A maker of satellite terminals wants to show customers its flat terminal holding a link from the air, and to lend aircraft out for trials. It needs an unmanned flying wing that takes off and lands vertically on any flat patch and cruises on its wing. Crews of two carry it in a van, put it together on site, and fly it in summer sun with the odd shower.

The terminal is fixed: 210 mm across, 60 mm high above its mounting face, with a 90 mm body reaching 36 mm below it. It has four M3 threads on a 102 mm circle, weighs 0.6 kg and draws 40 W at 24 V nominal. The rest of the payload is the customer's.

A small prototype shop will build the aircraft. It laminates no composites, and its printing chamber is 400 mm high.

| Need | Target or limit |
|---|---|
| Volume | 40 a year |
| Payload | 0.8 kg |
| Flight time, with two minutes of hover | 0.45 h |
| Supply | 22.2 V packs, which the crews already charge |
| Headway | against a 12 m/s wind |
| All-up mass | 8 kg |
| Full lift thrust | at least 1.4 times the weight, in balance |
| Gust load in cruise | 4 g |
| Size, ready to fly | 2.3 m wide, 1.5 m long |
| Longest piece in the van | 1.3 m |
| Terminal's view | all round, from 10° above the horizon to the zenith |
| Cutting power to all motors | by hand, at least 150 mm from any turning blade |
| Weather | a shower does no harm |
| Cost without terminal | €9,000 each; €5,000 for all tooling |

**Design reasoning**

**What hover and cruise ask for**

Positions below are in mm: x forward from the middle of the lift rotors, y to the left, z up from the wing's chord plane.

My estimate of the mass, with leads and paint, is 9.6 kg, which is over the target. I size for that weight, 94 N. Hover takes about 75 A, so four fifths of a 14 Ah pack would last 11.2 / 75 h, or 9 minutes. The wing must carry nearly the whole flight. A 12 m/s wind calls for a cruise near 20 m/s. There the air's pressure is 245 Pa, and about 0.7 m² of wing and body needs a lift coefficient of 94 / (245 × 0.7) = 0.55, which is comfortable.

**Separate rotors for lift and cruise**

A tail-sitter would turn the terminal away from the sky at every take-off. Tilting the lift rotors would save the cruise drive, but a rotor that hovers well has a fine pitch. At 7 in and 6,400 rpm it advances 0.178 × 107 = 19 m/s, so it has hardly any pull left at 20 m/s. I therefore fix four 420 mm rotors on two booms and add a 584 mm pusher of 22 in pitch.

The booms lie at y ±520, with rotors at x 388 and −384. The front discs pass 9 mm ahead of the leading edge, and the rear ones 11 mm ahead of the tail. Larger discs would lengthen the aircraft. The rear discs overlap the trailing edge, so their seats stand 16.5 mm higher than the front ones. At the front height the blades would strike the wing.

**Five motors against their loads**

With the centre of gravity at x 57, the front pair carries 441 / 772 = 57% of the weight, or 27 N each. Full thrust is 44 N at 1.1 N m. Hover needs about 1.1 × 27 / 44 = 0.68 N m, just inside the 0.7 N m rating. A 340 rpm/V motor gives 0.028 N m/A, so 1.1 N m takes 39 A. All four drive directly. The thrust is light duty for their 13 mm bearings.

The pusher gives 0.043 N m/A. Cruise takes about 20 A from the pack in all. About 340 W of that reaches the shaft, which at an estimated 2,700 rpm is 1.2 N m, or 28 A in the motor, just inside the 1.3 N m rating. Both ratings are met by under a tenth on estimates, so the motors' heat at full payload must be measured.

**A pusher that reaches below the feet**

Its radius is 292 mm and its axis stands 93 mm above the ground. It clears only within 17° of level, as 292 × sin 17° + 5 for half the tip's width = 90. Long legs would avoid this but drag through the whole cruise. Instead a magnet on the shaft and an angle sensor let the controller park the blades level, and the landing waits for that. A single sensor that fails can cost a propeller, and the blade under the feet can tip the aircraft with its rotors turning. The board therefore carries two sensors, each with its own supply and lead. If the one at the cruise controller falls silent, the flight controller turns the pusher in short bursts until the other reads level. If both report but disagree, the landing waits until the crew has seen the blades level.

The four rubber feet stand under the motor blocks, 772 × 1,040 mm apart. On the belly hatch they would stand only 150 × 96 mm apart, and a gust could rock the aircraft onto a boom. Each has a nylon leg 33 mm long, held by glue and an M4 screw. The legs are 11 mm wide, which leaves the motors' screws free and keeps the drag low.

**Wings without laminating**

Printed nylon skins 0.9 mm thick would weigh about 0.9 kg for both wings. Birch plywood of 0.8 mm weighs about 0.5 kg, so the skins are laser-cut plywood, bent hot. Plywood won't follow the tight nose, so that is printed nylon, in two lengths a side to suit the chamber. A 4 mm main spar, a 3 mm rear spar and six plywood ribs lie inside each wing.

The wings slide on a 20 × 18 mm carbon tube. At 4 g, half the weight acting 0.33 m out from the root gives 62 N m. Over 270 mm³ that is 230 MPa with no relief from the wing's own mass. The bought tube must still be shown to bear that, and the pinch at its socket's mouth. A 12 mm aluminium tube behind it stops the wing from twisting, and one M3 screw keeps each wing on.

**Booms that hide their leads**

Carbon booms of the same wall would save about 60 g each. Aluminium tubes, 30 × 0.8 mm, serve the price and can be slotted and drilled in the shop. A rotor's 44 N acts 308 mm ahead of the saddle: 13.6 N m. At the cable slot about 345 mm³ of section is left, so the stress there is at most 39 MPa, or 118 MPa with a notch factor of 3. 6061-T6 yields at 276 MPa; fatigue is still to be worked out.

The motors stand in milled aluminium blocks, which also take their heat. Printed saddles screw the booms to the wings. Behind, 35 mm tubes carry an inverted-V tail that ties both booms together. It is 3.8 mm thick: 0.3 mm aluminium skins on a plywood lattice.

**Control surfaces**

Full air pressure on an elevon makes 245 × 0.0105 m² × 0.027 m = 0.07 N m. Its servo is rated at 0.3 N m and drives it 1:1. A ruddervator needs about 0.05 N m, of 0.15 rated. The tail is too thin for servos, so they sit in the tube ends and turn 3 mm steel rods that are also the hinge pins. In the sun a nylon elevon grows about 0.8 mm over 40 K, so it has 1 mm free at each end.

**Body and terminal**

At 40 a year an injection mould can't be paid for. Two ABS shells, vacuum-formed to 1 mm, go over a laser-cut plywood frame and need only simple forms. The customer's own 0.2 kg goes on the deck behind the dome, on four M3 threads in a plate bonded under the shell. It sits 33 mm ahead of the centre of gravity and moves it by only 0.2 × 33 / 9.8 = 0.7 mm. Its box must stand rain by itself. Up to 40 mm high it stays under the terminal's beams, which pass it at 94 − 26 + 174 × tan 10° = 99 mm, over a deck at 58 mm.

The terminal sits on a printed dish under a formed polycarbonate dome. Seen from the panel's pivot, the tail's top is about 7° above the level. The pusher's disc reaches about 24° (198 mm up at 448 mm), or 27° for beams from the panel's lower edge, so its blades cross the lowest beams astern.

The 1.8 kg battery is placed to balance the aircraft. It hangs from a tray over the hatch.

**Leads and switching**

The pack feeds a 150 A fuse, the arming key and the power board. The key lies in the left cheek, about 190 mm from the nearest disc. Pulling it stops all motors but leaves the servos live. Lift leads run through the booms and wings to root plugs with 40 A contacts, just above the motors' 39 A; the heat of six loaded side by side is to be tested. Fans cool the lift controllers.

Motors, propellers, servos, controllers, radios, connectors and the carbon tubes are bought.

**Building it and keeping it flying**

The frame is bonded with its trays and cruise drive, then closed in the shells. The wings are closed over their cables. Motors go into their blocks with the leads threaded, the legs go under the blocks, then the wings, booms and tail are joined. Propellers come late and the arming key last.

Five captive screws release the hatch. The pack is changed from below, with the aircraft on trestles. A lift motor comes out with its lead, once the plug is unsoldered.

**Check against the brief**

- Volume: not shown. No process needs hard tooling, but the shop's hours for one aircraft must be set against nearly one a week.
- Payload 0.8 kg: to be tested. The terminal's 0.6 kg on the dish and the customer's 0.2 kg on its plate make 0.8 kg. At 4 g the plate bears 0.2 × 9.81 × 4 = 8 N, or 2 N a thread. The customer's 0.2 kg isn't in the 9.6 kg.
- Flight time: missed with full payload, by estimate. Two minutes at 75 A and 25 at about 20 A give 0.45 h and use 10.8 of the 11.2 Ah allowed, a thin margin. The legs' drag, about 0.2 N, takes some 0.1 Ah of it. A box on the customer's plate, 66 × 40 mm seen from ahead, can add 245 × 0.0026 = 0.6 N, or 0.3 Ah, and its 0.2 kg some 0.2 Ah more. That makes 11.4 Ah, so with full payload the flight may end half a minute short. Each ten seconds of transition at 120 A takes some 0.3 Ah more. The pack must exceed 11.4 / 0.8 = 14.3 Ah, or the drag must fall.
- Supply: met for the aircraft, 22.2 V. The terminal runs straight from the pack, below its nominal 24 V for most of the flight; whether it accepts that is to be tested. If not, the power board needs a 24 V converter.
- Headway: to be tested; 8 m/s is left at 20 m/s.
- Mass 8 kg: missed, at an estimated 9.6 kg, or 9.8 kg with full payload. Printed parts are the price of not laminating; aluminium booms and solid block noses save money but add mass. The legs and the customer's plate add only 0.04 kg. Carbon booms would save only 0.12 kg; will 9.8 kg do for the buyer?
- Thrust: met by calculation. The front pair limits it to 88 / 0.57 = 154 N, 1.6 times the weight.
- Gust of 4 g: to be tested. The main spar is estimated to bear 6 g alone, but the upper skin may wrinkle from about 2 g. It needs stiffeners, or a sum that shows the wrinkled wing, with its spar notched at the ribs, bearing 4 g.
- Size: met, 2.01 m wide and 1.32 m long.
- Longest piece: met, the tail at 1.12 m from corner to corner. Taking the aircraft apart needs tools.
- View: missed astern, where the turning pusher interrupts beams below about 27°. Elsewhere the beam comes down to 10° above the deck, but a nose-up attitude in cruise raises that limit ahead. The dish must tilt forward by that angle, still to be worked out. Astern, only a pusher of 94 − 26 + 448 × tan 10° = 147 mm radius would clear; will the buyer take the gap instead? The dome's radio loss is to be tested.
- Cutting power: missed. The key itself keeps about 190 mm, and 170 mm as it comes free, but the hand round it comes nearer to the blades and has only 20 mm to spare. The key must move to the tip of the nose, √(225² + 520²) − 210 = 357 mm from the nearest disc, and the compass away from its leads. They would pass about 50 mm under it; its new place, and the way of its own lead, are still to be worked out.
- Shower: not met yet. The motor blocks drain and the dome has a gasket, but the belly has open cooling slots, and a key in the nose needs an opening that faces the rain in flight. Both need baffles or seals, which aren't in the model yet. Heat under the dome, from summer sun and the terminal's 40 W, is also to be worked out.
- Cost: not costed; parts, work and tooling must be priced against €9,000 and €5,000. Formed shells, aluminium booms and laser-cut frames serve it.

Weak spots remain. The two angle sensors share one magnet, and if it slips on the shaft both mislead. The crew must therefore look at the parked blades before each landing. Parking in bursts is still to be tried. The hatch's screws hang only 10 mm above the ground, so a hump can touch them; longer legs must be weighed against their drag. The booms and their printed saddles must still be checked for a hard landing on one leg. The main current disturbs the compass, by an estimated 14 µT at its peak where it lies now, and the flight controller must correct for what is left after its move.

**Rotors that turn too near the crew**

The model that follows still has the key in the cheek, the compass in the nose and the dish level. These three hold up its release. So do the open points above and the buyer's two answers.

design.py (build123d, millimetres) builds the pieces and their assembly, and ends with product, the parts list, where each made piece names the folder of its shop programs. Its other words: bodies: what moves as one, the first standing still; joins: how the copies of a body hold; joints: a tree, each at 0 in the pose drawn; flexible: thin and springy; loops: pins that close a linkage; cables: drawn only; order: each copy with the way it comes from, and how far; show: about six seconds of the product at work; in_place: wound, tied or threaded where it sits; yearly: how many are made in a year; spec: the ratings, loads, sizes and flows of such a product; drives: what moves each axis; tools: tool points with their payload; balances: it walks, flies, swims or balances. Part 1 of 4:

FILE: design.py
"""Lift-plus-cruise flying wing: four lift rotors on two booms, a pusher, elevons, ruddervators and a satellite antenna under a dome."""

import functools
import math

from build123d import *


# Datum: x forward from the middle of the lift rotors, y toward the left wing, z up from the chord plane, where the skins part.
STANCE = 93.1  # the datum above the ground, with the aircraft on its feet
SIDES = (1, -1)  # left, right; or upper, lower
BOND = 0.1  # glue line
SEAM = 0.08  # half of the glue line between upper and lower halves
FIT = 0.2  # play of a tab in its slot

# Skins and spars are of one material, so heat doesn't strain them. At 1 g the upper skin bears 1 MPa, half of what wrinkles it; the main spar alone bears 6 g.
ROOT_Y, ROOT_LE, ROOT_TE = 180, 364, -84  # y, and x of the leading and trailing edge
TIP_Y, TIP_LE, TIP_TE = 940, -188, -380
SKIN_END, SKIN, EDGE = 928, 0.8, 0.85  # where the winglet takes over, the skin's wall, half the trailing edge
SKIN_FROM, LAP_TO, NOSE_WALL, NOSE_JOINT = 0.19, 0.27, 0.9, 554  # square roots of the share of the chord where the skins start and their lap ends; y where the leading edge is spliced
# Heights over the trailing edge, in per cent of the chord, at (1/8)^2, (2/8)^2 ... of it from the leading edge
FOIL = {1: (2.3, 4.4, 6.0, 6.8, 6.6, 5.2, 2.7), -1: (1.9, 3.2, 3.9, 4.3, 4.3, 3.7, 2.3)}
WINGLET_LEAN, WINGLET_Y, WINGLET_Z, WINGLET_CHORD, WINGLET_WALL, SPIGOT = 22, 996, 143, 184, 0.9, 14
PLY, THICK_PLY = 3, 4  # plywood frames
SPARS = {"main": (0.5, THICK_PLY, ROOT_Y + 6, 911), "rear": (0.81, PLY, 294, 722)}  # square root of the share of the chord, thickness, from y, to y
RIBS = {"root": (ROOT_Y, PLY, [(175, 235), (270, 325)]),  # y, thickness, windows from x to x
        "inner": (300, PLY, [(44, 128), (188, 242)]),
        "socket": (400, PLY, [(-30, 96)]),
        "middle": (620, PLY, [(-140, -45), (-15, 17)]),
        "elevon": (712, PLY, [(-188, -104), (-75, -47)]),
        "outer": (830, PLY, [(-245, -180)])}
LAP, SPAR_WINDOWS = 8, (440, 520, 585, 668, 750, 797, 872)  # a rib's bridge over a spar; y of the main spar's windows
MAIN_X, MAIN_Z, MAIN_D, SOCKET_D, SOCKET_BORE, MAIN_REACH = 150, 4, 20, 22, 20.1, 400  # main joiner
REAR_X, REAR_Z, REAR_D, REAR_WALL, REAR_FROM, REAR_REACH, LOCK_Y = 30, 2, 12, 1, 46, 298, 287  # each side's rear joiner and the wing screw through it
LOCK_SEAT, LOCK_INSERT = -9, 14.5  # z of that screw's head and of its insert
PLUG_X, PLUG_Z, PLUG_BODY, PLUG_FLANGE, PLUG_BACK = 87, 2, (55, 10.5), (69, 12.5), 11  # D-sub, shell size C
PLUG_SCREW_X, PLUG_RECESS, PLUG_FLOAT, FLOAT_BUSH = 31.75, (72, 15), 0.6, (3.4, 5.6, 0.5)  # the body's half floats this far each way on two bushes: barrel, collar, its height

# Elevons, in the hinge's own frame: x ahead of the hinge line, y outboard along it
HINGE_Y, HINGE_Z, ELEVON_CHORD, ELEVON_SPAN, ELEVON_NOSE, ELEVON_THROW = 735, 0.5, 54, 195, 6.3, 20
ELEVON_GAP, SKIN_EDGE, COVE, CHEEK = 1, 2.8, (7.2, 10), 5  # end gap, for the nylon to grow in the sun; x of the skins' edge and of the closing spar; its cheeks
PIVOT_D, PIVOT_LENGTH, BUSH = 3, 14, (5, 3.02, 6)  # the pivots run in bronze bushes: outside, bore, length
SERVO_X, SERVO_Y, SERVO_LUGS, SERVO_SEAT = 55, 35, [(-13, -17.5), (27, -17.5)], -6
BAY_MIDDLE, BAY, BAY_LEAD_X = (62, 23), (52, 54), 82
ARM, ARM_Y, ARM_THICK = 16.5, 36.5, 2.5  # servo arm and horn are equally long
ROD_D, ROD_THREAD, BALL_D, BALL_W, LINK = 2, 8, 5, 6, 17  # a threaded pushrod between two M2 ball links; half a turn trims 0.7 degrees
ROD_Y, ROD_FROM = ARM_Y + ARM_THICK + BALL_W / 2, LINK - ROD_THREAD

# Body. Each row: y, leading edge, trailing edge, then heights from the chord plane at FOIL's stations. Deck, belly and stern are cut from these shapes.
ROW_STEP, SHELL = 30, 1
BODY_ROWS = {1: [(0, 613, -135, 35, 65, 87, 100, 98, 85, 66, 44),
                 (30, 603, -135, 32, 60, 81, 93, 91, 78, 59, 38),
                 (60, 571, -135, 30, 56, 75, 85, 81, 68, 49, 29),
                 (90, 523, -130, 28, 52, 69, 75, 69, 56, 39, 20),
                 (120, 465, -120, 24, 44, 58, 63, 57, 44, 29, 12),
                 (150, 408, -105, 17, 32, 43, 47, 43, 33, 20, 5)],
             -1: [(0, 613, -135, 25, 45, 57, 65, 79, 99, 104, 76),
                  (30, 603, -135, 23, 41, 53, 61, 74, 95, 101, 72),
                  (60, 571, -135, 21, 36, 47, 54, 64, 82, 89, 56),
                  (90, 523, -130, 17, 30, 39, 44, 49, 56, 54, 25),
                  (120, 465, -120, 14, 24, 30, 33, 35, 35, 28, 9),
                  (150, 408, -105, 11, 18, 23, 25, 25, 23, 16, 3)]}
DECK, BELLY, STERN_X = 58, 78, -120
MOUNT_X, MOUNT, MOUNT_HOLES = 90, (66, 66), [(x, y) for x in (-25, 25) for y in (-25, 25)]  # the customer's plate under the deck: its middle, its size, its threads
FLATS = {1: (DECK, 3, 43), -1: (BELLY, -46, 30)}  # height of the flat, x where it starts to fall aft, height at the stern
SCOOP = [(-131, 20), (-113, 39), (-91, 65), (-70, 90), (-58, 120), (-65, 150), (-82, 180), (-91, 195)]  # the trailing edge beside the stern, clear of the pusher
DRAFT = 3
SEAM_LAP, SEAM_WALL = 9, 1  # a strip backs the seam round the nose, this far to each side
KEEL_Y, KEEL_END, KEEL_NOSE = 50, -92, 560  # the longerons' inner faces and their ends
FIREWALL_X, FIREWALL, FIREWALL_TAB = -70, 6, 40
BULKHEAD_X, NOSE_BULKHEAD_X = 212, 440
SHELF_Z, SHELF_X, STRAP_X, STRAP, PAD = -10, (-8, 44, 132, 250), (112, 196), 20, (40, 70, 1)  # battery tray: its ends and tabs, straps and non-slip pads
TRAY_Z, TRAY_X, TRAY_Y = -23, (240, 260, 414), (104, 84)  # avionics tray
GNSS_X, GNSS_Z, GNSS_SHELF = 520, 22, 60
GNSS_AHEAD, GNSS_PAD = 40, 40  # the receiver sits on a tongue of its shelf, to keep its compass away from the main leads
HATCH_X, HATCH_Y, HATCH_WALL = (-40, 326), KEEL_Y + 4, 1.6
FOOT = (12, 6)  # rubber feet
GUARD_RIB, GUARD_PITCH, END_STOP = (1.2, 5), 22, (60, 24, 2)  # the hatch's ribs under the battery; its stops' width, height and room at the battery's ends
HATCH_OPENINGS, OPENING_Y = [(-28, 22), (38, 312)], KEEL_Y - 2  # to the cruise drive, and to the battery with room for fingers at both ends
HATCH_BLOCK_X, NOSE_BLOCK_X, HATCH_BLOCK, HATCH_SCREW_Y = (-34.5, 30), 319, (12, 14), 28
NOSE_SLOT = 3  # the hatch's foremost screw has this much travel, as the nylon grows more than the frame
# The arming key lies in the left cheek and is pulled level, from ahead of the nose, 190 clear of the nearest rotor's disc.
KEY_Y, KEY_Z, KEY_TURN, KEY_DEPTH, KEY_OPENING = 110, -22.5, 62, 24, (3, 23)  # its angle from x; how far behind the rim it mates, and the opening starts and ends
MAIN_PLUG, MAIN_PINS = (14, 28, 24), (8, 13)  # QS8: one half's size; its pins' diameter and pitch
INLET, VENTS, VENT = (44, 8), [(-83, 0), (-95, 0)], (7, 44)  # cooling slots, too narrow for a finger
PITOT_AT, PITOT_D, PITOT_DROP, PITOT_REACH, NIPPLE_Y, STATIC_AT = (404, 90), 6, 44, 60, 1.7, 30  # static holes five diameters behind the tip
# The battery lies this far forward to bring the centre of gravity to x = 57, 7 % of the mean chord ahead of the neutral point.
BATTERY_X, BATTERY = 160, (190, 90, 55)  # a flat pack leaves 12 over the hatch, for buckles, swelling and the ribs
BATTERY_Z = SHELF_Z - PAD[2] - BATTERY[2]
LOOP_X, LOOP_Y, LOOP_Z = (302, 263), (38, 30, 16), -71  # each battery lead is stowed in one loop ahead of the pack: its ends, its y at the pack and at its lower corners, its bottom
# Each side's two lift controllers stand on edge, fins facing, and a fan on top draws outside air up between them.
ESC_X, FLUE_Y, FLUE, ESC, CRADLE_FLOOR = 282, 78, (38, 20), (66, 12, 28), 1
ESC_Y, ESC_Z = [FLUE_Y + side * (FLUE[1] + ESC[1]) / 2 for side in (-1, 1)], TRAY_Z + PLY + CRADLE_FLOOR
FAN, FAN_SCREW_R, SUPPLY_PLUG = (40, 40, 10), 16 * math.sqrt(2), (8, 16, 16)  # 40 mm fans; XT60 pairs
SUPPLY_PINS, SUPPLY_Z, CRUISE_SUPPLY = (4, 7.2), ESC_Z + 7, (26, 24.05, -15)
INLETS = [(x, y + k * 14) for x, y in ((395, 0), (ESC_X, FLUE_Y + 2), (ESC_X, -FLUE_Y - 2)) for k in (-1, 0, 1)]
CRUISE_ESC_X, CRUISE_ESC, DROP_X, CRUISE_LEAD_Z = 28, (68, 32, 14), 54, -20  # under the battery tray; its leads drop through it
BOARD_X, BOARD, BOARD_R, BOARD_HOLES, SPACER = 296, (68, 86, 1.6), 3, [(x, y) for x in (-16, 28) for y in (-38, 38)], 8
BOARD_Z = TRAY_Z + PLY + SPACER
CRUISE_PADS, LIFT_PADS, LIFT_PAD_Y = [(-28, -4), (-28, 4)], (17, 9, 1, -7), 38  # on the board, plus then minus
PLUS_PAD, MINUS_PAD, SERVO_PAD, ANTENNA_SOCKET, FAN_SOCKETS = (22, 14), (22, -3.5), (-29, 34), (26, -20), [(15, -28), (26, -28)]
SERVO_SOCKETS = [(13, 27), (13, -15.5)]
POWER_X, POWER_Z, MODULE, MODULE_SCREWS, RISER_AT = 313, TRAY_Z - 9, (18, 32, 40), [(29, -11), (29, 11)], (372, 27)  # the battery plug's face; the plus lead's way through the tray
FUSE_AT, FUSE, FUSE_STUDS = (402, 64), (60, 22, 16), 30
KEY_RETURN = [(430, 49, -15), (378, 49, -15)]  # the lead from the arming key runs back close beside the fuse, so that their fields cancel
PILOT_X, TELEMETRY_AT, RADIO_AT, AIRSPEED_AT = 400, (402, -68), (414, -39), (380, 90)

# Dome and antenna, from the middle of the deck
DOME_X, DOME_R, DOME_H, DOME_SKIRT, DOME_FLAT = 317, 121.5, 78, 18, 8  # a drafted skirt, an elliptical crown, a small flat on top
DOME_WALL, DOME_PLAY, DOME_PAD_PLAY, DOME_SCREW_Z = 1.15, 0.5, 0.15, 9
DISH_FLOOR, DISH_RIM = 2.4, 16  # the dark dish inside the dome's skirt
OPENING_R, DECK_SCREW_R, RING = 98, 110, 2
GASKET_R, GASKET, GASKET_GAP = (116.5, DOME_R), 1.5, 1  # foam under the dish's edge and the dome's rim, squeezed by about 30 %
PEDESTAL_D, PEDESTAL_DROP, PEDESTAL_SCREW_R = 90, 34, 51
PANEL_X, PANEL_Z, PANEL, PANEL_CORNER = 20, 36, (52, 184, 7), 18  # the panel's pivot, its size, its cut upper corners
PANEL_TILT, PANEL_STEEPEST = 32, 80
COAX_AT, MOTOR_STUDS = (33, -96), [(-20.5, -95), (-20.5, -81)]

BOOM_Y, BOOM_Z, BOOM_D, TUBE_WALL, BORE = 520, -36, 30, 0.8, 30.1
FRONT_X, BACK_X = 388, -384  # the lift motors' axes
BLOCK_W, BLOCK_TOP, BLOCK_LOW, BLOCK_R, NOSE_X, NOSE_R = 49, 21, 18, 20, 40, 18  # motor blocks, from the boom's and the motor's axis
LEG, LEG_LENGTH, LEG_SEAT = (26, 11), STANCE + BOOM_Z - BLOCK_LOW - FOOT[1], 8  # a leg stands under each block, between the motor's screws; its own screw's head bears this far down
COLLAR_D, FRONT_COLLAR, BACK_COLLAR, SLEEVE, BLEND = 35, 53, 65, 42, 8
TUBE_STOP, COLLAR_SCREW_X, WAY_D, WAY_END = 26, 42, 27.5, 14.5  # the boom's seat and the cable way
POCKETS, MOTOR_SEAT, MOTOR_PCD, HEAD_SEAT, HEAD_BORE, GROOVE = [(41.6, -5.5), (34.4, -10)], -10, 25, -13.2, 6.2, (6, -14)
DRAINS, WAY_DRAIN_X = [(0, 13.5), (0, -13.5)], 19  # let air into a motor's cup, and rain out of it and its cable way
UNDERCUT, UNDERCUT_R, UNDERCUT_Z = 45, 12.5, (-1, 18.5)  # the cup is hollowed square under its lip
TAIL_SPIGOT_D, TAIL_SPIGOT_BORE, TAIL_SPIGOT_END, TAIL_SCREWS, NUT_BAR_Z, LEAD_IN = 33.15, 30, 72.5, (35, 66), -8, 0.5  # two screws draw the tail tube tight on its spigot
SMALL_D, SMALL_PITCH, SMALL_HOLE = 2.5, 0.45, 2.7  # the set screws on top of the collars
MOTOR_PLUG, MOTOR_LEAD = (21, 8.2, 16), 7  # MR60 pairs; the sleeve of three 14 AWG cores
GUIDE, GUIDE_LEAD = (23, 3), (4.5, -9.2)  # a guide's distance from its motor's axis and its thickness; y and z at which it holds the lead, 2 under the bell
SHIELD, SHIELD_NOTCH, TAIL_LEAD_X = 2.5, 4, 28  # the nut bar's shield, and how far behind the motor's axis the tail servo's lead rises
BRACE, BRACE_Y, BRACE_Z = (25, 4), 3, 12  # length and thickness of the rib behind the shield, beside the lead and the first insert
COUPLING_Y, COUPLING_FROM, COUPLING_WIDTH, COUPLING_COVER = 472, 436, 32, 2  # a boom's plugs lie in the wing, over a flange of its saddle
SERVO_PLUG, SERVO_LEAD_Z, TAIL_PLUG_Z = (8, 3, 14), BOOM_Z - 12.3, BOOM_Z + 13.2  # servo connectors; the tail's sits in the top of its spigot
SADDLE_X, SADDLE_THICK, SADDLE_R, SADDLE_FLANK, SADDLE_BORE = 70, 10, 21, 30, 30.3
CLAMP_X, CLAMP_W, CLAMP_R, CLAMP_SCREW_Z, CLAMP_GRIP, CLAMP_SLIT = -111, 14, 19, -21.5, 11, 2.2
SADDLE_SCREWS, LUG_Z = [(x, y) for x in (60, -130) for y in (-21, 21)], -20
PIN_HOLE, KEY_PIN_X, CABLE_X, CABLE_SLOT, BOOM_RIB_W, BOOM_RIB_WALL = 4.2, 20, -33, (30, 12), 54, 1.6
LEAD_X, ROOT_LEAD_X = (CABLE_X + 8, CABLE_X - 8), (PLUG_X + 17, PLUG_X - 17)  # the front and rear motors' leads at the boom and at the root

# Rotors. Each row: radius, chord, blade angle, rise, thickness.
LIFT_BLADE = [(15, 8, 10, 0, 3.6), (20, 20, 35, 0, 4), (28, 37, 41, 0, 4), (42, 52, 41, 1, 4), (58, 58, 37, 1, 4), (80, 55, 30, 1, 3.6),
              (102, 46, 23, 0, 3.2), (126, 36, 16, 0, 2.8), (152, 29, 11, 0, 2.4), (180, 26, 8, 0, 2), (210, 26, 6, 0, 1.6)]
PUSHER_BLADE = [(16, 34, 42, 0, 10), (55, 52, 40, 0, 8), (100, 53, 34, 0, 7), (145, 48, 29, 0, 6), (192, 38, 24, 0, 4.5), (240, 25, 21, 0, 3), (292, 11, 19, 0, 1.6)]
CAMBER = 0.03  # of the chord
HUB, SHAFT_D, LOW_SEAT, HIGH_SEAT, LOW_STUB = (33, 11, 4), 6, 46.5, 63, 14  # the rear rotors stand higher, to clear the wing
HUB_SCREW_R, HUB_SEAT = 9.5, (26, 10, 3)  # two M3 screws hold a rotor on the seat that lies under its hub
# x, y, blade angle from x, hand (1: anticlockwise from above). Left and right rotors are mirror images, as four of one hand would spin the aircraft
ROTORS = {"front left": (FRONT_X, BOOM_Y, -23, -1), "front right": (FRONT_X, -BOOM_Y, 53, 1),
          "rear left": (BACK_X, BOOM_Y, 43, 1), "rear right": (BACK_X, -BOOM_Y, -44, -1)}
PUSHER_SEAT, PUSHER_HUB, PUSHER_PCD, STERN_HOLE = 68, (56, 26), 30, 50
DRIVE_FLANGE, DRIVE_PINS, DRIVE_PIN_R, PUSHER_WASHER = (48, 4.5), (3, 6), 10, (24, 8.4, 2)  # the pusher's hub bears on a vented flange; two pins clock it
INDEX_SHAFT, INDEX_CAP, INDEX_GAP, SENSOR, SENSOR_SCREW_X, BRIDGE_X, BRIDGE_PEG = 9, (10, 8, 4), 1, (24, 16, 3), 8.5, 26, 7  # the shaft's front end and its magnet's cap; the angle sensor on its bridge
SENSOR_Z = -(INDEX_SHAFT + INDEX_CAP[1] - INDEX_CAP[2] + INDEX_GAP)
# Outrunners: can, base, base height, stack from and to, can's top, shaft, bearing (outside, width), screw, its circle
LIFT_MOTOR = (40, 33.5, 6, 10, 30, 38, SHAFT_D, (13, 5), 3, MOTOR_PCD)
CRUISE_MOTOR = (46, 44, 8, 13, 48, 56, 8, (16, 5), 4, PUSHER_PCD)

# Tail, in a panel's own frame: x ahead of the hinge line, z up along the panel from the boom's axis
TAIL_X, TAIL_AFT, TAIL_FORE, TAIL_KNEE, TAIL_Z = -676, 32, 71, 86, 206.5  # hinge line, chord behind and ahead of it, half width and height of the flat top
TAIL_SKIN, TAIL_BEND = 0.3, 1  # the lower skin's inner radius at the knees
TAIL_THICK = PLY + 2 * (BOND + TAIL_SKIN)
TAIL_WEBS, TAIL_RAIL = (60, 110, 160, 210, 260, 310, 360, 386, 438, 490), 4  # the lattice
TAIL_SLOPE = math.degrees(math.atan2(TAIL_Z - BOOM_Z, BOOM_Y - TAIL_KNEE))
RUDDER_FROM, RUDDER_TO, RUDDER_GAP, RUDDER_THROW, TONGUE_X, TONGUE_END = 18.5, 380, 0.5, 25, 28, -3
RUDDER_NOSE, RUDDER_WEDGE, EYE_TAB, EYE_BORE = 4.9, (3.4, 0.9), 14, 3.2
TAIL_HINGES, HINGE_W, TAIL_SERVO_Z, TAIL_LUGS, SOCKET_SCREWS = (60, 210, 360), 8, 4.4, (-8.7, 20.2), (-22, 61)
TAIL_DRAIN_D, TAIL_DRAIN_X = 5, 82  # in the tube's underside, just ahead of the socket
TORQUE_ROD, ROD_FLAT, COUPLER_D, COUPLER_Z = 3, 0.3, 9, (7.5, 11, 14)  # a steel rod is each ruddervator's hinge pin and drive; z of its foot, of the set screw on its flat, of the coupler's top
INSERT_D, INSERT_LENGTH = 4, 5  # M3 heat-set inserts

UP = (Align.CENTER, Align.CENTER, Align.MIN)
DOWN = (Align.CENTER, Align.CENTER, Align.MAX)
CUT, KEEP = Mode.SUBTRACT, Mode.INTERSECT


def sin(degrees):
    return math.sin(math.radians(degrees))


def cos(degrees):
    return math.cos(math.radians(degrees))


def tan(degrees):
    return math.tan(math.radians(degrees))


def circle_of(radius, count, start=0):
    return [(radius * cos(start + 360 * k / count), radius * sin(start + 360 * k / count)) for k in range(count)]


def room(x0, x1, y0, y1, z0, z1):
    return Solid.make_box(abs(x1 - x0), abs(y1 - y0), abs(z1 - z0), Plane((min(x0, x1), min(y0, y1), min(z0, z1))))


def rod(d, start, end):
    way = Vector(end) - Vector(start)
    return Solid.make_cylinder(d / 2, way.length, Plane(start, z_dir=way))


def pane(x0, x1, y0, y1, radius=0):
    face = Face(Wire.make_polygon([(x0, y0), (x1, y0), (x1, y1), (x0, y1)]))
    return face.fillet_2d(radius, face.vertices()) if radius else face


def centred(size, radius):
    return pane(-size[0] / 2, size[0] / 2, -size[1] / 2, size[1] / 2, radius)


# ---------------------------------------------------------------- the outer surfaces

def curve(values):
    """The natural cubic spline through evenly spaced values, as a function of their index."""
    n = len(values) - 1
    bend = [0.0] * (n + 1)
    for _ in range(20):
        for i in range(1, n):
            bend[i] = (6 * (values[i - 1] - 2 * values[i] + values[i + 1]) - bend[i - 1] - bend[i + 1]) / 4

    def at(s):
        i = min(max(math.floor(s), 0), n - 1)
        b, a = s - i, i + 1 - s
        return a * values[i] + b * values[i + 1] + ((a ** 3 - a) * bend[i] + (b ** 3 - b) * bend[i + 1]) / 6
    return at


def wing_row(y, side):
    out = (y - ROOT_Y) / (TIP_Y - ROOT_Y)
    le, te = ROOT_LE + out * (TIP_LE - ROOT_LE), ROOT_TE + out * (TIP_TE - ROOT_TE)
    return le, te, *(EDGE + h * (le - te) / 100 for h in FOIL[side]), EDGE


@functools.cache
def body_columns(side):
    half = [row[1:] for row in BODY_ROWS[side]] + [wing_row(ROOT_Y, side)]
    return [curve(column) for column in zip(*half[:0:-1], *half)]


def body_row(y, side):
    return tuple(column((y + ROOT_Y) / ROW_STEP) for column in body_columns(side))


@functools.cache
def profile(row, y, side):
    le, te, *heights = row(y, side)
    height = curve([0, *heights])
    return lambda t: Vector(le - (le - te) * t * t, y, height(8 * t))


def normal(row, y, side, t):
    across = profile(row, y + 0.1, side)(t) - profile(row, y - 0.1, side)(t)
    return across.cross(profile(row, y, side)(t + 1e-4) - profile(row, y, side)(t - 1e-4)).normalized()


def spot(row, y, side, t, wall=0):
    """The point at t * t of the chord, on the surface or that far inside it."""
    n = normal(row, y, side, t)
    p = profile(row, y, side)(t) - Vector(n.X, 0, n.Z) * (wall / (n.X ** 2 + n.Z ** 2))
    return Vector(p.X + (wall if t == 1 else 0), y, side * p.Z if t else 0)


def height(row, y, side, x, wall=0):
    low, high = 0, 1
    for _ in range(18):
        t = (low + high) / 2
        low, high = (t, high) if spot(row, y, side, t, wall).X > x else (low, t)
    return spot(row, y, side, low, wall).Z


def spline(points):
    return Edge.make_spline(points, parameters=list(range(len(points))))


def closed(points, *corners):
    ends = [points[-1], *corners, points[0]]
    return Wire([spline(points), *(Edge.make_line(a, b) for a, b in zip(ends, ends[1:]))])


def half_section(row, y, side, wall, run_out=1):
    """One side's outline, carried on past the chord plane with draft."""
    points = [spot(row, y, side, k / 16, wall) for k in range(17)]
    return closed(points, Vector(points[-1].X - run_out, y, -side * 10), Vector(points[0].X + 1, y, -side * 10))


def foil(point, last=16):
    """A whole section through point(side, t); a hollow ends at last / 16, where its walls would meet."""
    upper, lower = ([point(side, k / 16) for k in range(last + 1)] for side in SIDES)
    return Wire([spline(upper), Edge.make_line(upper[-1], lower[-1]), spline(lower[::-1])])


def band(outer, inner):
    return Wire([spline(outer), Edge.make_line(outer[-1], inner[-1]), spline(inner[::-1]), Edge.make_line(inner[0], outer[0])])


WING_STATIONS = (ROOT_Y - 20, BOOM_Y, TIP_Y + 10)
SKIN_SPAN = (ROOT_Y + 2 * BOND, SKIN_END - 2 * BOND)


@functools.cache
def wing_half(side, wall=0):
    return Solid.make_loft([half_section(wing_row, y, side, wall, 80 if wall > 0 else 1) for y in WING_STATIONS])


@functools.cache
def wing_core(wall=SKIN + BOND):
    return Solid.make_loft([foil(lambda side, t: spot(wing_row, y, side, t, wall), 15 if wall else 16) for y in WING_STATIONS])


@functools.cache
def body_half(side, wall=0):
    hull = Solid.make_loft([half_section(body_row, y, side, wall) for y in range(-ROOT_Y - 10, ROOT_Y + 11, 10)])
    flat, knee, stern = FLATS[side]
    slope = (flat - stern) / (knee - STERN_X)
    knee += wall * (math.hypot(1, slope) - 1) / slope
    crest = [(knee - 200, flat - wall - 200 * slope), (knee, flat - wall), (700, flat - wall), (700, 200), (knee - 200, 200)]
    hull = hull.cut(Solid.extrude(Face(Wire.make_polygon([(x, -250, side * z) for x, z in crest])), (0, 500, 0)))
    for hand in SIDES:
        levels = []
        for z in (-15, 115):
            edge = Edge.make_spline([(x, hand * y, side * z) for x, y in SCOOP])
            points = [edge @ (k / 20) + (edge % (k / 20)).cross(Vector(0, 0, hand)) * (wall + z * tan(DRAFT)) for k in range(21)]
            levels.append(closed(points, *(Vector(-200, p.Y, p.Z) for p in (points[-1], points[0]))))
        hull = hull.cut(Solid.make_loft(levels, True))
    return hull


def rib_outline(row, y, thick, wall, last=15):
    """The flat outline that fits inside the surface from y to y + thick."""
    def point(side, t):
        p = spot(row, y + thick * (normal(row, y, side, t).Y > 0), side, t, wall)
        return Vector(p.X, p.Z)
    return Face(foil(point, last))


def bulkhead_outline(x, thick, half):
    """The flat outline that fits inside the body from x to x + thick."""
    wall = SHELL + 2 * BOND
    upper, lower = ([Vector(y, min((height(body_row, y, side, at, wall) for at in (x, x + thick)), key=abs)) for y in (half * k / 12 for k in range(-12, 13))] for side in SIDES)
    return Face(Wire([spline(upper), Edge.make_line(upper[-1], lower[-1]), spline(lower[::-1]), Edge.make_line(lower[0], upper[0])]))


def window(row, y, x0, x1, rim=6):
    face = Face(Wire.make_polygon([(x, height(row, y, side, x) - side * rim) for x, side in ((x0, -1), (x1, -1), (x1, 1), (x0, 1))]))
    return face.fillet_2d(2, face.vertices())


def handed(part, side):
    return part if side > 0 else mirror(part, Plane.XZ)


# ---------------------------------------------------------------- wing

TE_SWEEP = math.degrees(math.atan2(ROOT_TE - TIP_TE, TIP_Y - ROOT_Y))
INSIDE_DECK, INSIDE_BELLY = DECK - SHELL - BOND, SHELL + BOND - BELLY


def hinge_x(y):
    return wing_row(y, 1)[1] + ELEVON_CHORD / cos(TE_SWEEP)


def hinge_frame(side=1):
    return Location((hinge_x(HINGE_Y), side * HINGE_Y, HINGE_Z), (0, 0, side * TE_SWEEP))


def at_hinge(solid):
    return solid.moved(hinge_frame().inverse())


def spar_x(spar, y):
    return spot(wing_row, y, 1, SPARS[spar][0]).X


def lap_x(y):
    return spot(wing_row, y, 1, LAP_TO, SKIN + NOSE_WALL).X


def spar_sweep(spar):
    return math.degrees(math.atan2(spar_x(spar, ROOT_Y) - spar_x(spar, TIP_Y), TIP_Y - ROOT_Y))


def lap_z(spar, y):
    return spot(wing_row, y, 1, SPARS[spar][0]).Z - LAP


def spar_frame(spar, side=1):
    sweep, thick, start = spar_sweep(spar), SPARS[spar][1], SPARS[spar][2]
    return Plane((spar_x(spar, start), side * start, 0), (-sin(sweep), side * cos(sweep), 0), (side * cos(sweep), sin(sweep), 0)).offset(-thick / 2).location


def coupling_opening(more=0):
    """One opening takes a boom's leads and plugs straight up into the wing."""
    return pane(CABLE_X - COUPLING_WIDTH / 2 - more, CABLE_X + COUPLING_WIDTH / 2 + more, COUPLING_FROM - more, BOOM_Y + CABLE_SLOT[1] / 2 + 1 + more, 4 + more)


SKIN_HOLES = {1: [], -1: [(REAR_X, LOCK_Y, 7), *((x, BOOM_Y + y, 5) for x, y in SADDLE_SCREWS)]}  # x, y, diameter


def skin_openings(side):
    """What is cut out of a left skin, as seen from above."""
    frame = hinge_frame() * Pos(0, 0, -HINGE_Z)
    openings = [frame * pane(-ELEVON_CHORD - 6, SKIN_EDGE, -ELEVON_GAP, ELEVON_SPAN + ELEVON_GAP, 1.1)]
    if side < 0:
        openings += [frame * Pos(BAY_MIDDLE) * centred(BAY, 2), coupling_opening()]
    return openings


def skin_section(y, side):
    outer, inner = ([spot(wing_row, y, side, SKIN_FROM + (1 - SKIN_FROM) * k / 12, wall) for k in range(13)] for wall in (0, SKIN))
    inner[-1] = outer[-1] - Vector(0, 0, side * SKIN)
    return band(outer, inner)


@functools.cache
def left_skin(side):
    with BuildPart() as skin:
        add(Solid.make_loft([skin_section(y, side) for y in SKIN_SPAN]))
        extrude(skin_openings(side), 50, both=True, mode=CUT)
        for x, y, d in SKIN_HOLES[side]:
            add(rod(d, (x, y, -50), (x, y, 50)), mode=CUT)
    return skin.part


def make_upper_skin(side):
    return handed(left_skin(1), side)


def make_lower_skin(side):
    return handed(left_skin(-1), side)


def nose_section(y, *runs):
    """A wing's nose, cut off square behind. Each run: from, to, and how far under the surface it lies."""
    upper, lower = ([[spot(wing_row, y, side, t0 + (t1 - t0) * k / 5, wall) for k in range(6)] for t0, t1, wall in runs] for side in SIDES)
    chain = upper + [points[::-1] for points in lower[::-1]]
    return Wire([*map(spline, chain), *(Edge.make_line(a[-1], b[0]) for a, b in zip(chain, chain[1:]))])


def make_leading_edge(side, inner):
    """Printed in two lengths; each ends in a web at the splice."""
    ends = (NOSE_JOINT - BOND / 2, SKIN_SPAN[0]) if inner else (NOSE_JOINT + BOND / 2, SKIN_SPAN[1])
    web = ends[0] + math.copysign(1.2, ends[1] - ends[0])
    land, step = SKIN + BOND, SKIN_FROM - 0.002
    with BuildPart() as edge:
        add(Solid.make_loft([nose_section(y, (0, step, 0), (step, LAP_TO, land)) for y in ends]))
        add(Solid.make_loft([nose_section(y, (0, step - 0.03, NOSE_WALL), (step - 0.03, LAP_TO + 0.02, land + NOSE_WALL)) for y in (web, ends[1] + web - ends[0])]), mode=CUT)
    return handed(edge.part, side)


def make_rib(name):
    y, thick, windows = RIBS[name]
    middle = y + thick / 2
    with BuildPart() as rib:
        with BuildSketch():
            add(rib_outline(wing_row, y, thick, SKIN + BOND))
            add(pane(lap_x(y + thick) - 0.5, ROOT_LE, -50, 50), mode=CUT)
            add(rib_outline(wing_row, y, thick, SKIN + NOSE_WALL + 2 * BOND, 6) & pane(lap_x(y) - 5, spot(wing_row, y + thick, 1, 0.12).X, -50, 50))  # its nose fits inside the leading edge
            if y > HINGE_Y:
                add(pane(TIP_TE, hinge_x(y) + COVE[1] / cos(TE_SWEEP) + BOND, -50, 50), mode=CUT)
            for x0, x1 in windows:
                add(window(wing_row, middle, x0, x1), mode=CUT)
            for spar, (_, web, start, end) in SPARS.items():
                if start < y < end:
                    with Locations((spar_x(spar, middle), lap_z(spar, middle))):
                        Rectangle(web / cos(spar_sweep(spar)) + thick * tan(spar_sweep(spar)) + FIT, 60, align=(Align.CENTER, Align.MAX), mode=CUT)
            if y <= MAIN_REACH:
                with Locations((MAIN_X, MAIN_Z)):
                    Circle((SOCKET_D + FIT) / 2, mode=CUT)
            if y == ROOT_Y:
                with Locations((REAR_X, REAR_Z)):
                    Circle((REAR_D + FIT) / 2, mode=CUT)
                with Locations((PLUG_X, PLUG_Z)):
                    RectangleRounded(*PLUG_RECESS, 1, mode=CUT)
        extrude(amount=thick)
    return rib.part


def make_spar(spar):
    t, thick, start, end = SPARS[spar]
    sweep = spar_sweep(spar)
    along = lambda y: (y - start) / cos(sweep)

    def edge(y, side):
        return min((height(wing_row, y + k * sin(sweep), side, spar_x(spar, y) + k * cos(sweep), SKIN + BOND) for k in (-thick / 2, thick / 2)), key=abs)
    crossings = [(y + rib / 2, rib, y + rib / 2) for y, rib, _ in RIBS.values() if start < y < end]
    crossings += [(BOOM_Y + side * (BOOM_RIB_W - BOOM_RIB_WALL) / 2, BOOM_RIB_WALL, BOOM_Y) for side in SIDES]
    with BuildPart() as part:
        with BuildSketch():
            Polygon(*((along(y), edge(y, side)) for y, side in ((start, -1), (end, -1), (end, 1), (start, 1))), align=None)
            for y, rib, level in crossings:
                with Locations((along(y), lap_z(spar, level) - BOND)):
                    Rectangle(rib / cos(sweep) + thick * tan(sweep) + FIT, 30, align=(Align.CENTER, Align.MIN), mode=CUT)
            if spar == "main":
                with Locations(((spar_x(spar, start) - MAIN_X) / sin(sweep), MAIN_Z)):
                    SlotOverall((SOCKET_D + FIT) / sin(sweep) + thick / tan(sweep), SOCKET_D + FIT, mode=CUT)
                for y in SPAR_WINDOWS:
                    with Locations((along(y), (edge(y, 1) + edge(y, -1)) / 2)):
                        SlotOverall(42, round(0.45 * (edge(y, 1) - edge(y, -1))), mode=CUT)
        extrude(amount=thick)
    return part.part


def make_boom_rib(side):
    """The hard point over the saddle: a channel with four inserts, bonded to both skins and both spars."""
    half, wall = BOOM_RIB_W / 2, BOOM_RIB_WALL
    aft, fore = SADDLE_SCREWS[-1][0] - 10, SADDLE_X + 2
    with BuildPart() as rib:
        add(wing_core())
        add(room(aft, fore, BOOM_Y - half, BOOM_Y + half, -50, 50), mode=KEEP)
        hollow = wing_half(-1, SKIN + BOND + wall).fuse(room(aft, fore, BOOM_Y - half, BOOM_Y + half, 2, 50))
        add(hollow & room(aft + wall, fore - wall, BOOM_Y - half + wall, BOOM_Y + half - wall, -50, 49), mode=CUT)
        for x, y in SADDLE_SCREWS:
            add(room(x - 5.5, x + 5.5, BOOM_Y + y - math.copysign(5.5, y), BOOM_Y + math.copysign(half - wall / 2, y), -30, 0) & wing_half(-1, SKIN + BOND + wall / 2))
        with Locations(*((x, BOOM_Y + y, 0) for x, y in SADDLE_SCREWS)):
            Cylinder(2.5, 6, align=DOWN, mode=CUT)
            Cylinder(2.25, 30, align=DOWN, mode=CUT)
        with BuildSketch(Plane.XZ.offset(-BOOM_Y)):
            add(pane(-76, -14, -6, 11.5, 4))
        extrude(amount=BOOM_RIB_W, both=True, mode=CUT)
        extrude(coupling_opening(0.5), 30, (0, 0, -1), mode=CUT)
        for spar, (_, web, _, _) in SPARS.items():
            with Locations(Location((spar_x(spar, BOOM_Y), BOOM_Y, lap_z(spar, BOOM_Y)), (0, 0, spar_sweep(spar)))):
                Box(web + FIT, 2 * BOOM_RIB_W, 60, align=DOWN, mode=CUT)
    return handed(rib.part, side)


def make_lock_block(side):
    """Takes the end of the rear joiner; the wing screw passes through both."""
    with BuildPart() as block:
        add(wing_core())
        add(room(REAR_X - 9, REAR_X + 9, LOCK_Y - 10, RIBS["inner"][0], -50, 50), mode=KEEP)
        with Locations(Plane.XZ.offset(10 - LOCK_Y) * Pos(REAR_X, REAR_Z)):
            CounterSinkHole(REAR_D / 2 + 0.15, REAR_D / 2 + 1, 30)
        with Locations((REAR_X, LOCK_Y, LOCK_SEAT)):
            Cylinder(3.1, 20, align=DOWN, mode=CUT)
            Cylinder(1.7, 40, align=UP, mode=CUT)
        with Locations((REAR_X, LOCK_Y, LOCK_INSERT - INSERT_LENGTH)):
            Cylinder(INSERT_D / 2, 20, align=UP, mode=CUT)
    return handed(block.part, side)


def make_winglet(side):
    def mitre(wall):
        def point(face, t):
            p = spot(wing_row, TIP_Y, face, t, wall)
            y = TIP_Y - p.Z * tan(45 - WINGLET_LEAN / 2)
            return spot(wing_row, y, face, t, wall)
        return point

    def top(wall):
        def point(face, t):
            p, scale = spot(wing_row, TIP_Y, face, t, wall), WINGLET_CHORD / (TIP_LE - TIP_TE)
            return Vector(TIP_TE + (p.X - TIP_TE) * scale, WINGLET_Y - p.Z * cos(WINGLET_LEAN) - wall * sin(WINGLET_LEAN), WINGLET_Z + p.Z * sin(WINGLET_LEAN) - wall * cos(WINGLET_LEAN))
        return point
    flat = lambda y, wall: lambda face, t: spot(wing_row, y, face, t, wall)
    aft = hinge_x(SKIN_END - SPIGOT) + COVE[1] + 2
    with BuildPart() as winglet:
        add(Solid.make_loft([foil(flat(SKIN_END, 0)), foil(mitre(0)), foil(top(0))], True))
        add(wing_core() & room(aft, lap_x(SKIN_END) - 1, SKIN_END - SPIGOT, SKIN_END + 0.5, -50, 50))
        add(Solid.make_loft([foil(point, 15) for point in (flat(SKIN_END + 1.2, WINGLET_WALL), mitre(WINGLET_WALL), top(WINGLET_WALL))], True), mode=CUT)
        with BuildSketch(Plane.XZ.offset(-SKIN_END - 2)):
            add(window(wing_row, SKIN_END, aft + 2, lap_x(SKIN_END) - 3, 2.6))
        extrude(amount=SPIGOT + 3, mode=CUT)
    return handed(winglet.part, side)


BUSH_Y = (0, ELEVON_SPAN - BUSH[2])


def make_elevon(side):
    wall, end = 0.9, PIVOT_LENGTH - CHEEK + 1.5
    with BuildPart() as elevon:
        add(at_hinge(wing_core(0)))
        add(room(-ELEVON_CHORD - 5, 0, 0, ELEVON_SPAN, -20, 20), mode=KEEP)
        add(rod(2 * ELEVON_NOSE, (0, 0, 0), (0, ELEVON_SPAN, 0)))
        add(at_hinge(wing_core(wall)) & room(-ELEVON_CHORD, -3.5, wall, ELEVON_SPAN - wall, -20, 20), mode=CUT)
        add(rod(2 * (ELEVON_NOSE - wall - 0.1), (0, end, 0), (0, ELEVON_SPAN - end, 0)), mode=CUT)
        with BuildSketch(Plane.XZ.offset(-ARM_Y)):  # horn
            Polygon((-1, -5.7), (-20, -3.9), (-2, -ARM - 1.6), (2.5, -ARM + 0.5), align=None)
            with Locations((0, -ARM)):
                Circle(2.7)
                Circle(ROD_D / 2 + 0.1, mode=CUT)
        extrude(amount=-ARM_THICK)
        add(rod(PIVOT_D + 0.3, (0, -1, 0), (0, ELEVON_SPAN + 1, 0)), mode=CUT)
        add([rod(BUSH[0] + BOND, (0, y, 0), (0, y + BUSH[2], 0)) for y in BUSH_Y], mode=CUT)
        add(rod(4.5, (-11, -1, 0), (-11, ELEVON_SPAN + 1, 0)), mode=CUT)  # powder escapes
    return handed(elevon.part, side)


def make_elevon_spar(side):
    """Closes the wing ahead of the elevon; its two cheeks carry the pivots."""
    reach = ELEVON_GAP + CHEEK
    with BuildPart() as spar:
        add(at_hinge(wing_core()))
        add(room(-26, COVE[1], -reach, ELEVON_SPAN + reach, -20, 20), mode=KEEP)
        add(room(-30, COVE[0], -ELEVON_GAP, ELEVON_SPAN + ELEVON_GAP, -20, 20), mode=CUT)
        add(rod(PIVOT_D + 0.1, (0, -reach, 0), (0, ELEVON_SPAN + reach, 0)), mode=CUT)
    return handed(spar.part, side)


SERVO_SCREWS = [(SERVO_X + x, SERVO_Y + y) for x, y in SERVO_LUGS]


def make_servo_frame(side):
    (x, y), (half_x, half_y) = BAY_MIDDLE, (size / 2 + 1.6 for size in BAY)
    with BuildPart() as frame:
        add(at_hinge(wing_core()))
        add(room(x - half_x, x + half_x, y - half_y, y + half_y, -20, 20), mode=KEEP)
        with BuildSketch(Plane.XY.offset(1)) as bay:
            with Locations(BAY_MIDDLE):
                RectangleRounded(*BAY, 2)
        extrude(amount=-20, mode=CUT)
        with BuildSketch(Plane.XY.offset(1)):  # bosses stay over the servo's lugs
            add(bay.sketch_local)
            with Locations(*((a + math.copysign(2, a - x), b) for a, b in SERVO_SCREWS)):
                Rectangle(11, 8, mode=CUT)
        extrude(amount=20, mode=CUT)
        with Locations(*((a, b, 1) for a, b in SERVO_SCREWS)):
            Cylinder(0.85, 8, align=UP, mode=CUT)
        add(rod(6, (BAY_LEAD_X, -10, 0), (BAY_LEAD_X, 0, 0)), mode=CUT)  # the lead's way
    return handed(frame.part, side)


def make_servo_cover(side):
    with BuildPart() as cover:
        with BuildSketch(Plane.XY.offset(-20)):
            with Locations(BAY_MIDDLE):
                RectangleRounded(BAY[0] - 0.6, BAY[1] - 0.6, 2)
        extrude(amount=18)
        add(at_hinge(wing_half(-1, 1.4)), mode=CUT)
        with Locations(*((x, y, -1) for x, y in SERVO_SCREWS)):
            Cylinder(4, 18, align=DOWN)
        add(at_hinge(wing_half(-1)), mode=KEEP)
        with Locations(*((x, y, SERVO_SEAT) for x, y in SERVO_SCREWS)):
            Cylinder(2.5, 20, align=DOWN, mode=CUT)
            Cylinder(1.3, 20, mode=CUT)
        with BuildSketch():  # the arm's slot
            with Locations((SERVO_X, ARM_Y + ARM_THICK / 2)):
                RectangleRounded(20, ARM_THICK + 2, 1)
        extrude(amount=-20, mode=CUT)
    return handed(cover.part, side)


def make_pushrod():
    with BuildPart() as pushrod:
        add(rod(ROD_D, (ROD_FROM, 0, 0), (SERVO_X - ROD_FROM, 0, 0)))
    return pushrod.part


def make_tube(outside, bore, length):
    with BuildPart() as tube:
        with BuildSketch(Plane.XZ):
            Circle(outside / 2)
            Circle(bore / 2, mode=CUT)
        extrude(amount=length / 2, both=True)
    return tube.part


def make_socket_cap():
    """Closes a wing socket and keeps the main joiner in the middle."""
    with BuildPart() as cap:
        Cylinder(MAIN_D / 2, PLY, align=UP)
    return cap.part


def make_rear_joiner():
    """Bonded into the body while its own wing is offered up and screwed to it, so that the hole stays in line."""
    with BuildPart() as joiner:
        with Locations((0, (REAR_FROM + REAR_REACH) / 2)):
            add(make_tube(REAR_D, REAR_D - 2 * REAR_WALL, REAR_REACH - REAR_FROM))
        with Locations((0, LOCK_Y)):
            Hole(1.7)
    return joiner.part


def make_plug_frame():
    """Bonded behind a root's rib; a wing connector is screwed to it from outside. The rib's outer face is z = 0."""
    with BuildPart() as frame:
        with BuildSketch(Plane.XY.offset(-PLY)):
            RectangleRounded(PLUG_RECESS[0] + 8, PLUG_RECESS[1] + 6, 3)
        extrude(amount=-5)
        with Locations(*((side * PLUG_SCREW_X, 0, -PLY) for side in SIDES)):
            Cylinder(2.8, 8, align=DOWN)
            Cylinder(0.85, 8, align=DOWN, mode=CUT)
        with Locations((0, 0, -PLY)):
            Box(*PLUG_RECESS, 1, align=DOWN, mode=CUT)
        Box(*(size + 2 * PLUG_FLOAT + 0.6 for size in PLUG_BODY), 30, mode=CUT)
    return frame.part


# ---------------------------------------------------------------- body

HATCH_HOLES = [*((x, side * HATCH_SCREW_Y) for x in HATCH_BLOCK_X for side in SIDES), (NOSE_BLOCK_X, 0)]
DECK_HOLES = circle_of(DECK_SCREW_R, 6, 30)
CHEEK_FRAME = Location((body_row(KEY_Y, -1)[0], KEY_Y, 0), (0, 0, KEY_TURN))  # on the rim, x pointing out


def shell_openings(side):
    """What is routed out of a shell, as seen from above."""
    disc = lambda at, r: Pos(at) * Face(Wire.make_circle(r))
    if side > 0:
        return [*(disc((DOME_X + x, y), 1.7) for x, y in DECK_HOLES), *(disc((MOUNT_X + x, y), 1.7) for x, y in MOUNT_HOLES), disc((DOME_X, 0), OPENING_R)]
    return [*(disc(at, 1.7) for at in HATCH_HOLES), disc(PITOT_AT, PITOT_D / 2 + 0.1),
            *(Pos(at) * centred(size, 3) for places, size in ((INLETS, INLET), (VENTS, VENT)) for at in places),
            CHEEK_FRAME * pane(-KEY_OPENING[1], -KEY_OPENING[0], -MAIN_PLUG[1] / 2 - 1.5, MAIN_PLUG[1] / 2 + 1.5, 3.5),
            *(pane(x0, x1, -OPENING_Y, OPENING_Y, 4) for x0, x1 in HATCH_OPENINGS)]


def make_shell(side):
    with BuildPart() as shell:
        add(body_half(side))
        add(room(STERN_X, 700, 2 * BOND - ROOT_Y, ROOT_Y - 2 * BOND, side * SEAM, side * 200), mode=KEEP)
        add(body_half(side, SHELL), mode=CUT)
        extrude(shell_openings(side), 100, both=True, mode=CUT)
    return shell.part


def make_seam_strip():
    """Lines up the two shells round the nose and gives their seam a lap."""
    def section(y):
        ends = {side: min((k / 1000 for k in range(250)), key=lambda t: abs(profile(body_row, y, side)(t).Z - SEAM_LAP)) for side in SIDES}
        return band(*([spot(body_row, y, 1 if k > 0 else -1, ends[1 if k > 0 else -1] * abs(k) / 3, wall) for k in range(-3, 4)] for wall in (SHELL + 2 * BOND, SHELL + 2 * BOND + SEAM_WALL)))
    with BuildPart() as strip:
        add(Solid.make_loft([section(y) for y in range(-170, 171, 10)]))
    return strip.part


def make_key_holder():
    """Bonded behind the cheek's opening; it shrouds the arming key and carries its socket."""
    def sleeve(more, start, end):
        return CHEEK_FRAME * room(-start, -end, *(side * (MAIN_PLUG[1] / 2 + more) for side in SIDES), *(KEY_Z + side * (MAIN_PLUG[0] / 2 + more) for side in SIDES))
    with BuildPart() as holder:
        back = KEY_DEPTH + MAIN_PLUG[2] - 4
        add([sleeve(2, 7, back), CHEEK_FRAME * room(-KEY_OPENING[0] - 5, -KEY_OPENING[1] - 8, -MAIN_PLUG[1] / 2 - 7, MAIN_PLUG[1] / 2 + 7, KEY_Z + 2, -50)])
        add(body_half(-1, SHELL + BOND), mode=KEEP)
        add([sleeve(BOND, 0, back), sleeve(0.3, 0, KEY_DEPTH)], mode=CUT)
    return holder.part


def flats_outline():
    """The room between deck and belly, seen from the side."""
    corners = []
    for side in (-1, 1):
        flat, knee, stern = FLATS[side]
        lean = (SHELL + BOND) * math.hypot(1, (flat - stern) / (knee - STERN_X))
        corners += [(STERN_X, side * (stern - lean)), (knee + (lean - SHELL - BOND) * (knee - STERN_X) / (flat - stern), side * (flat - SHELL - BOND)), (700, side * (flat - SHELL - BOND))][::-side]
    return Face(Wire.make_polygon(corners))

def make_longeron():
    with BuildPart() as longeron:
        with BuildSketch():
            add(rib_outline(body_row, KEEL_Y, PLY, SHELL + 2 * BOND, 16))
            add(flats_outline(), mode=KEEP)
            add([pane(STERN_X - 20, KEEL_END, -100, 100), pane(KEEL_NOSE, 700, -100, 100),
                 pane(BULKHEAD_X - BOND, GNSS_X - GNSS_SHELF / 2 - 10, TRAY_Z, 100),  # avionics bay and the arming key's leads
                 pane(DOME_X - DOME_R, BULKHEAD_X, INSIDE_DECK - RING - BOND, 100),  # deck ring
                 pane(GNSS_X - GNSS_SHELF / 2 - BOND, GNSS_X + GNSS_SHELF / 2 + BOND, GNSS_Z, 100),
                 pane(FIREWALL_X - BOND, FIREWALL_X + FIREWALL + BOND, -FIREWALL_TAB / 2 - BOND, FIREWALL_TAB / 2 + BOND),
                 pane(SHELF_X[1] - BOND, SHELF_X[2] + BOND, SHELF_Z - BOND, SHELF_Z + PLY + BOND)], mode=CUT)
            for opening in ((-48, 30, -60, -20), (42, 116, -64, -20), (128, 200, -64, -20), (-50, 14, 0, 30), (48, 126, 4, 40), (170, 200, -6, 42), (492, 548, -26, 10),
                            (226, 300, -60, -33), (312, 384, -53, -33)):
                add(pane(*opening, 8), mode=CUT)
            with Locations((MAIN_X, MAIN_Z)):
                Circle((SOCKET_D + FIT) / 2, mode=CUT)
            with Locations((REAR_X, REAR_Z)):
                Circle((REAR_D + FIT) / 2, mode=CUT)
        extrude(amount=PLY)
    return longeron.part


def make_body_rib():
    with BuildPart() as rib:
        with BuildSketch():
            add(rib_outline(body_row, ROOT_Y - PLY, PLY, SHELL + BOND))
            add([window(body_row, ROOT_Y, x0, x1, 7) for x0, x1 in ((170, 202), (226, 280), (290, 335))], mode=CUT)
            with Locations((MAIN_X, MAIN_Z)):
                Circle((SOCKET_D + FIT) / 2, mode=CUT)
            with Locations((REAR_X, REAR_Z)):
                Circle((REAR_D + FIT) / 2, mode=CUT)
            with Locations((PLUG_X, PLUG_Z)):
                RectangleRounded(*PLUG_RECESS, 1, mode=CUT)
        extrude(amount=PLY)
    return rib.part


def make_bulkhead(x, half, windows):
    with BuildPart() as bulkhead:
        with BuildSketch():
            add(bulkhead_outline(x, PLY, half))
            add(pane(-ROOT_Y, ROOT_Y, INSIDE_BELLY, INSIDE_DECK), mode=KEEP)
            if x < DOME_X:
                add(pane(-68, 68, INSIDE_DECK - RING - BOND, 100), mode=CUT)  # deck ring
                add(pane(-KEEL_Y, KEEL_Y, -100, SHELF_Z + PLY + BOND), mode=CUT)  # battery and its tray
            with Locations(*((side * (KEEL_Y + PLY / 2), TRAY_Z) for side in SIDES)):
                Rectangle(PLY + FIT, 80, align=(Align.CENTER, Align.MAX), mode=CUT)
            for y0, y1, z0, z1 in windows:
                add([pane(y0, y1, z0, z1, 6)] + [pane(-y1, -y0, z0, z1, 6)] * (y0 > 0), mode=CUT)
        extrude(amount=PLY)
    return bulkhead.part


def make_main_bulkhead():
    return make_bulkhead(BULKHEAD_X, ROOT_Y - PLY, [(-44, 44, 3, 44), (56, 132, -20, 34), (140, 168, -12, 22)])


def make_nose_bulkhead():
    return make_bulkhead(NOSE_BULKHEAD_X, 112, [(-32, 32, -40, 44), (40, 96, -19, 34)])


def make_firewall():
    with BuildPart() as firewall:
        with BuildSketch():
            add(pane(-KEEL_Y, KEEL_Y, -44, 34))
            Rectangle(2 * (KEEL_Y + PLY), FIREWALL_TAB)
            Circle(7, mode=CUT)
            with Locations(*circle_of(PUSHER_PCD / 2, 4, 45)):
                Circle(2.25, mode=CUT)
            with Locations(*((side * BRIDGE_X, 0) for side in SIDES)):
                Circle((BRIDGE_PEG + FIT) / 2, mode=CUT)
            add([pane(side * 34, side * 44, -8, 26, 4) for side in SIDES], mode=CUT)
            with Locations((0, CRUISE_LEAD_Z - 2.5)):  # cooling air, and the motor's lead with its plug
                SlotOverall(60, 13, mode=CUT)
        extrude(amount=FIREWALL)
    return firewall.part


def make_sensor_bridge():
    """Holds the pusher's angle sensor over the magnet on its shaft; two pegs centre it in the firewall. In the motor's frame."""
    with BuildPart() as bridge:
        with BuildSketch(Plane.XY.offset(SENSOR_Z)):
            Circle(INDEX_CAP[0] / 2 + 3)
            SlotCenterToCenter(2 * BRIDGE_X, 10)
        extrude(amount=7)
        with Locations(*((side * BRIDGE_X, 0, SENSOR_Z) for side in SIDES)):
            Cylinder(5, -SENSOR_Z - FIREWALL, align=UP)
            Cylinder(BRIDGE_PEG / 2, -SENSOR_Z - 2, align=UP)
        with Locations(*((side * SENSOR_SCREW_X, 0, SENSOR_Z) for side in SIDES)):
            Hole(0.85)
        Cylinder(INDEX_CAP[0] / 2 + 0.7, 40, mode=CUT)
    return bridge.part


def make_stern_former():
    wall = SHELL + BOND
    with BuildPart() as former:
        with BuildSketch():
            for side in SIDES:
                slab = body_half(side, wall) & room(STERN_X, STERN_X + PLY, -100, 100, 0, side * 100)
                add(Plane.YZ.offset(STERN_X).to_local_coords(slab.faces().sort_by(Axis.X)[0]))
            Circle(STERN_HOLE / 2, mode=CUT)
        extrude(amount=PLY)
    return former.part


def make_battery_tray():
    with BuildPart() as tray:
        with BuildSketch():
            add([pane(SHELF_X[0], SHELF_X[3], -KEEL_Y, KEEL_Y), pane(SHELF_X[1], SHELF_X[2], -KEEL_Y - PLY, KEEL_Y + PLY)])
            with Locations(*((x, side * (BATTERY[1] / 2 + 1)) for x in STRAP_X for side in SIDES)):
                Rectangle(STRAP + 1, 3, mode=CUT)
            add(pane(DROP_X - 8, DROP_X + 4, -16, 34, 3), mode=CUT)
            add([pane(x0, x1, -38, 38, 6) for x0, x1 in ((66, 88), (136, 172), (222, 243))], mode=CUT)
            add([pane(0, 40, y, y + 24, 6) for y in (-43, 19)], mode=CUT)
        extrude(amount=PLY)
    return tray.part


def make_avionics_tray():
    with BuildPart() as tray:
        with BuildSketch():
            add([pane(TRAY_X[0], TRAY_X[2], -TRAY_Y[0], TRAY_Y[0], 6), pane(TRAY_X[1], NOSE_BULKHEAD_X - BOND, -TRAY_Y[1], TRAY_Y[1], 6)])
            add(pane(BULKHEAD_X, TRAY_X[1], -KEEL_Y, KEEL_Y), mode=CUT)  # the battery's front end
            with Locations(*((BOARD_X + x, y) for x, y in BOARD_HOLES)):
                Circle(1.7, mode=CUT)
            with Locations((BOARD_X + MINUS_PAD[0], MINUS_PAD[1])):
                Circle(5, mode=CUT)
            with Locations((RISER_AT[0] - 1.5, RISER_AT[1] - 1.5)):
                Circle(6.5, mode=CUT)
            with Locations(*((POWER_X + x, y) for x, y in MODULE_SCREWS)):
                Circle(1.7, mode=CUT)
            with Locations(PITOT_AT):
                Circle(PITOT_D / 2 + 0.1, mode=CUT)
            with Locations(*((ESC_X, side * FLUE_Y) for side in SIDES)):  # cooling air
                RectangleRounded(*FLUE, 2, mode=CUT)
            add([pane(*opening, 4) for opening in ((269, 306, -30, 30), (324, 364, 60, 96), (324, 368, -96, -60), (336, 390, -44, -25), (355, 369, -14, 12), (388, 412, -12, 12), (384, 432, 25, 44))], mode=CUT)
        extrude(amount=PLY)
    return tray.part


def make_cradle():
    """Two lift controllers form the sides of its flue; the fan is screwed on top and keeps them in."""
    half = FLUE[1] / 2 + ESC[1] + BOND
    with BuildPart() as cradle:
        with BuildSketch():
            RectangleRounded(ESC[0] - 8, 2 * half + 2.4, 2)
            RectangleRounded(*FLUE, 2, mode=CUT)
        extrude(amount=CRADLE_FLOOR)
        with Locations(*((0, side * (half + 0.6)) for side in SIDES)):
            Box(FLUE[0], 1.2, ESC[2] / 2, align=UP)
        with Locations(*((side * (FLUE[0] / 2 + 0.7), 0) for side in SIDES)):
            Box(1.4, FLUE[1] - 2 * BOND, CRADLE_FLOOR + ESC[2], align=UP)
        with Locations(*((side * FAN_SCREW_R, 0) for side in SIDES)):
            Cylinder(3.2, CRADLE_FLOOR + ESC[2], align=UP)
            Hole(1.15)
    return cradle.part


def make_receiver_shelf():
    with BuildPart() as shelf:
        with BuildSketch():
            RectangleRounded(GNSS_SHELF, 2 * (KEEL_Y + PLY + 3), 3)
            with Locations((GNSS_AHEAD, 0)):
                RectangleRounded(GNSS_PAD, GNSS_PAD, 3)
            with Locations((0, 34), (0, -34)):
                SlotOverall(40, 8, mode=CUT)
        extrude(amount=PLY)
    return shelf.part


def make_hatch_block():
    with BuildPart() as block:
        with BuildSketch(Plane.YZ):
            add(pane(-KEEL_Y + BOND, KEEL_Y - BOND, 0, HATCH_BLOCK[1]))
            add(pane(-20, 20, 8, 20, 3), mode=CUT)
        extrude(amount=HATCH_BLOCK[0] / 2, both=True)
        with Locations(*((0, side * HATCH_SCREW_Y) for side in SIDES)):
            Cylinder(INSERT_D / 2, INSERT_LENGTH + 2, align=UP, mode=CUT)
    return block.part


def make_nose_hatch_block():
    """Follows the belly where it rises toward the nose."""
    aft, fore, top = NOSE_BLOCK_X - HATCH_BLOCK[0] / 2, NOSE_BLOCK_X + HATCH_BLOCK[0] / 2, INSIDE_BELLY + HATCH_BLOCK[1] + 8
    with BuildPart() as block:
        add(body_half(-1, SHELL + BOND))
        add(room(aft, fore, BOND - KEEL_Y, KEEL_Y - BOND, -100, top), mode=KEEP)
        with BuildSketch(Plane.YZ.offset(aft)):
            Polygon((-14, INSIDE_BELLY + 10), (14, INSIDE_BELLY + 10), (KEEL_Y - 4, top), (4 - KEEL_Y, top), align=None)
        extrude(amount=HATCH_BLOCK[0], mode=CUT)
        with Locations((NOSE_BLOCK_X, 0, INSIDE_BELLY)):
            Cylinder(INSERT_D / 2, INSERT_LENGTH + 2, align=UP, mode=CUT)
    return block.part
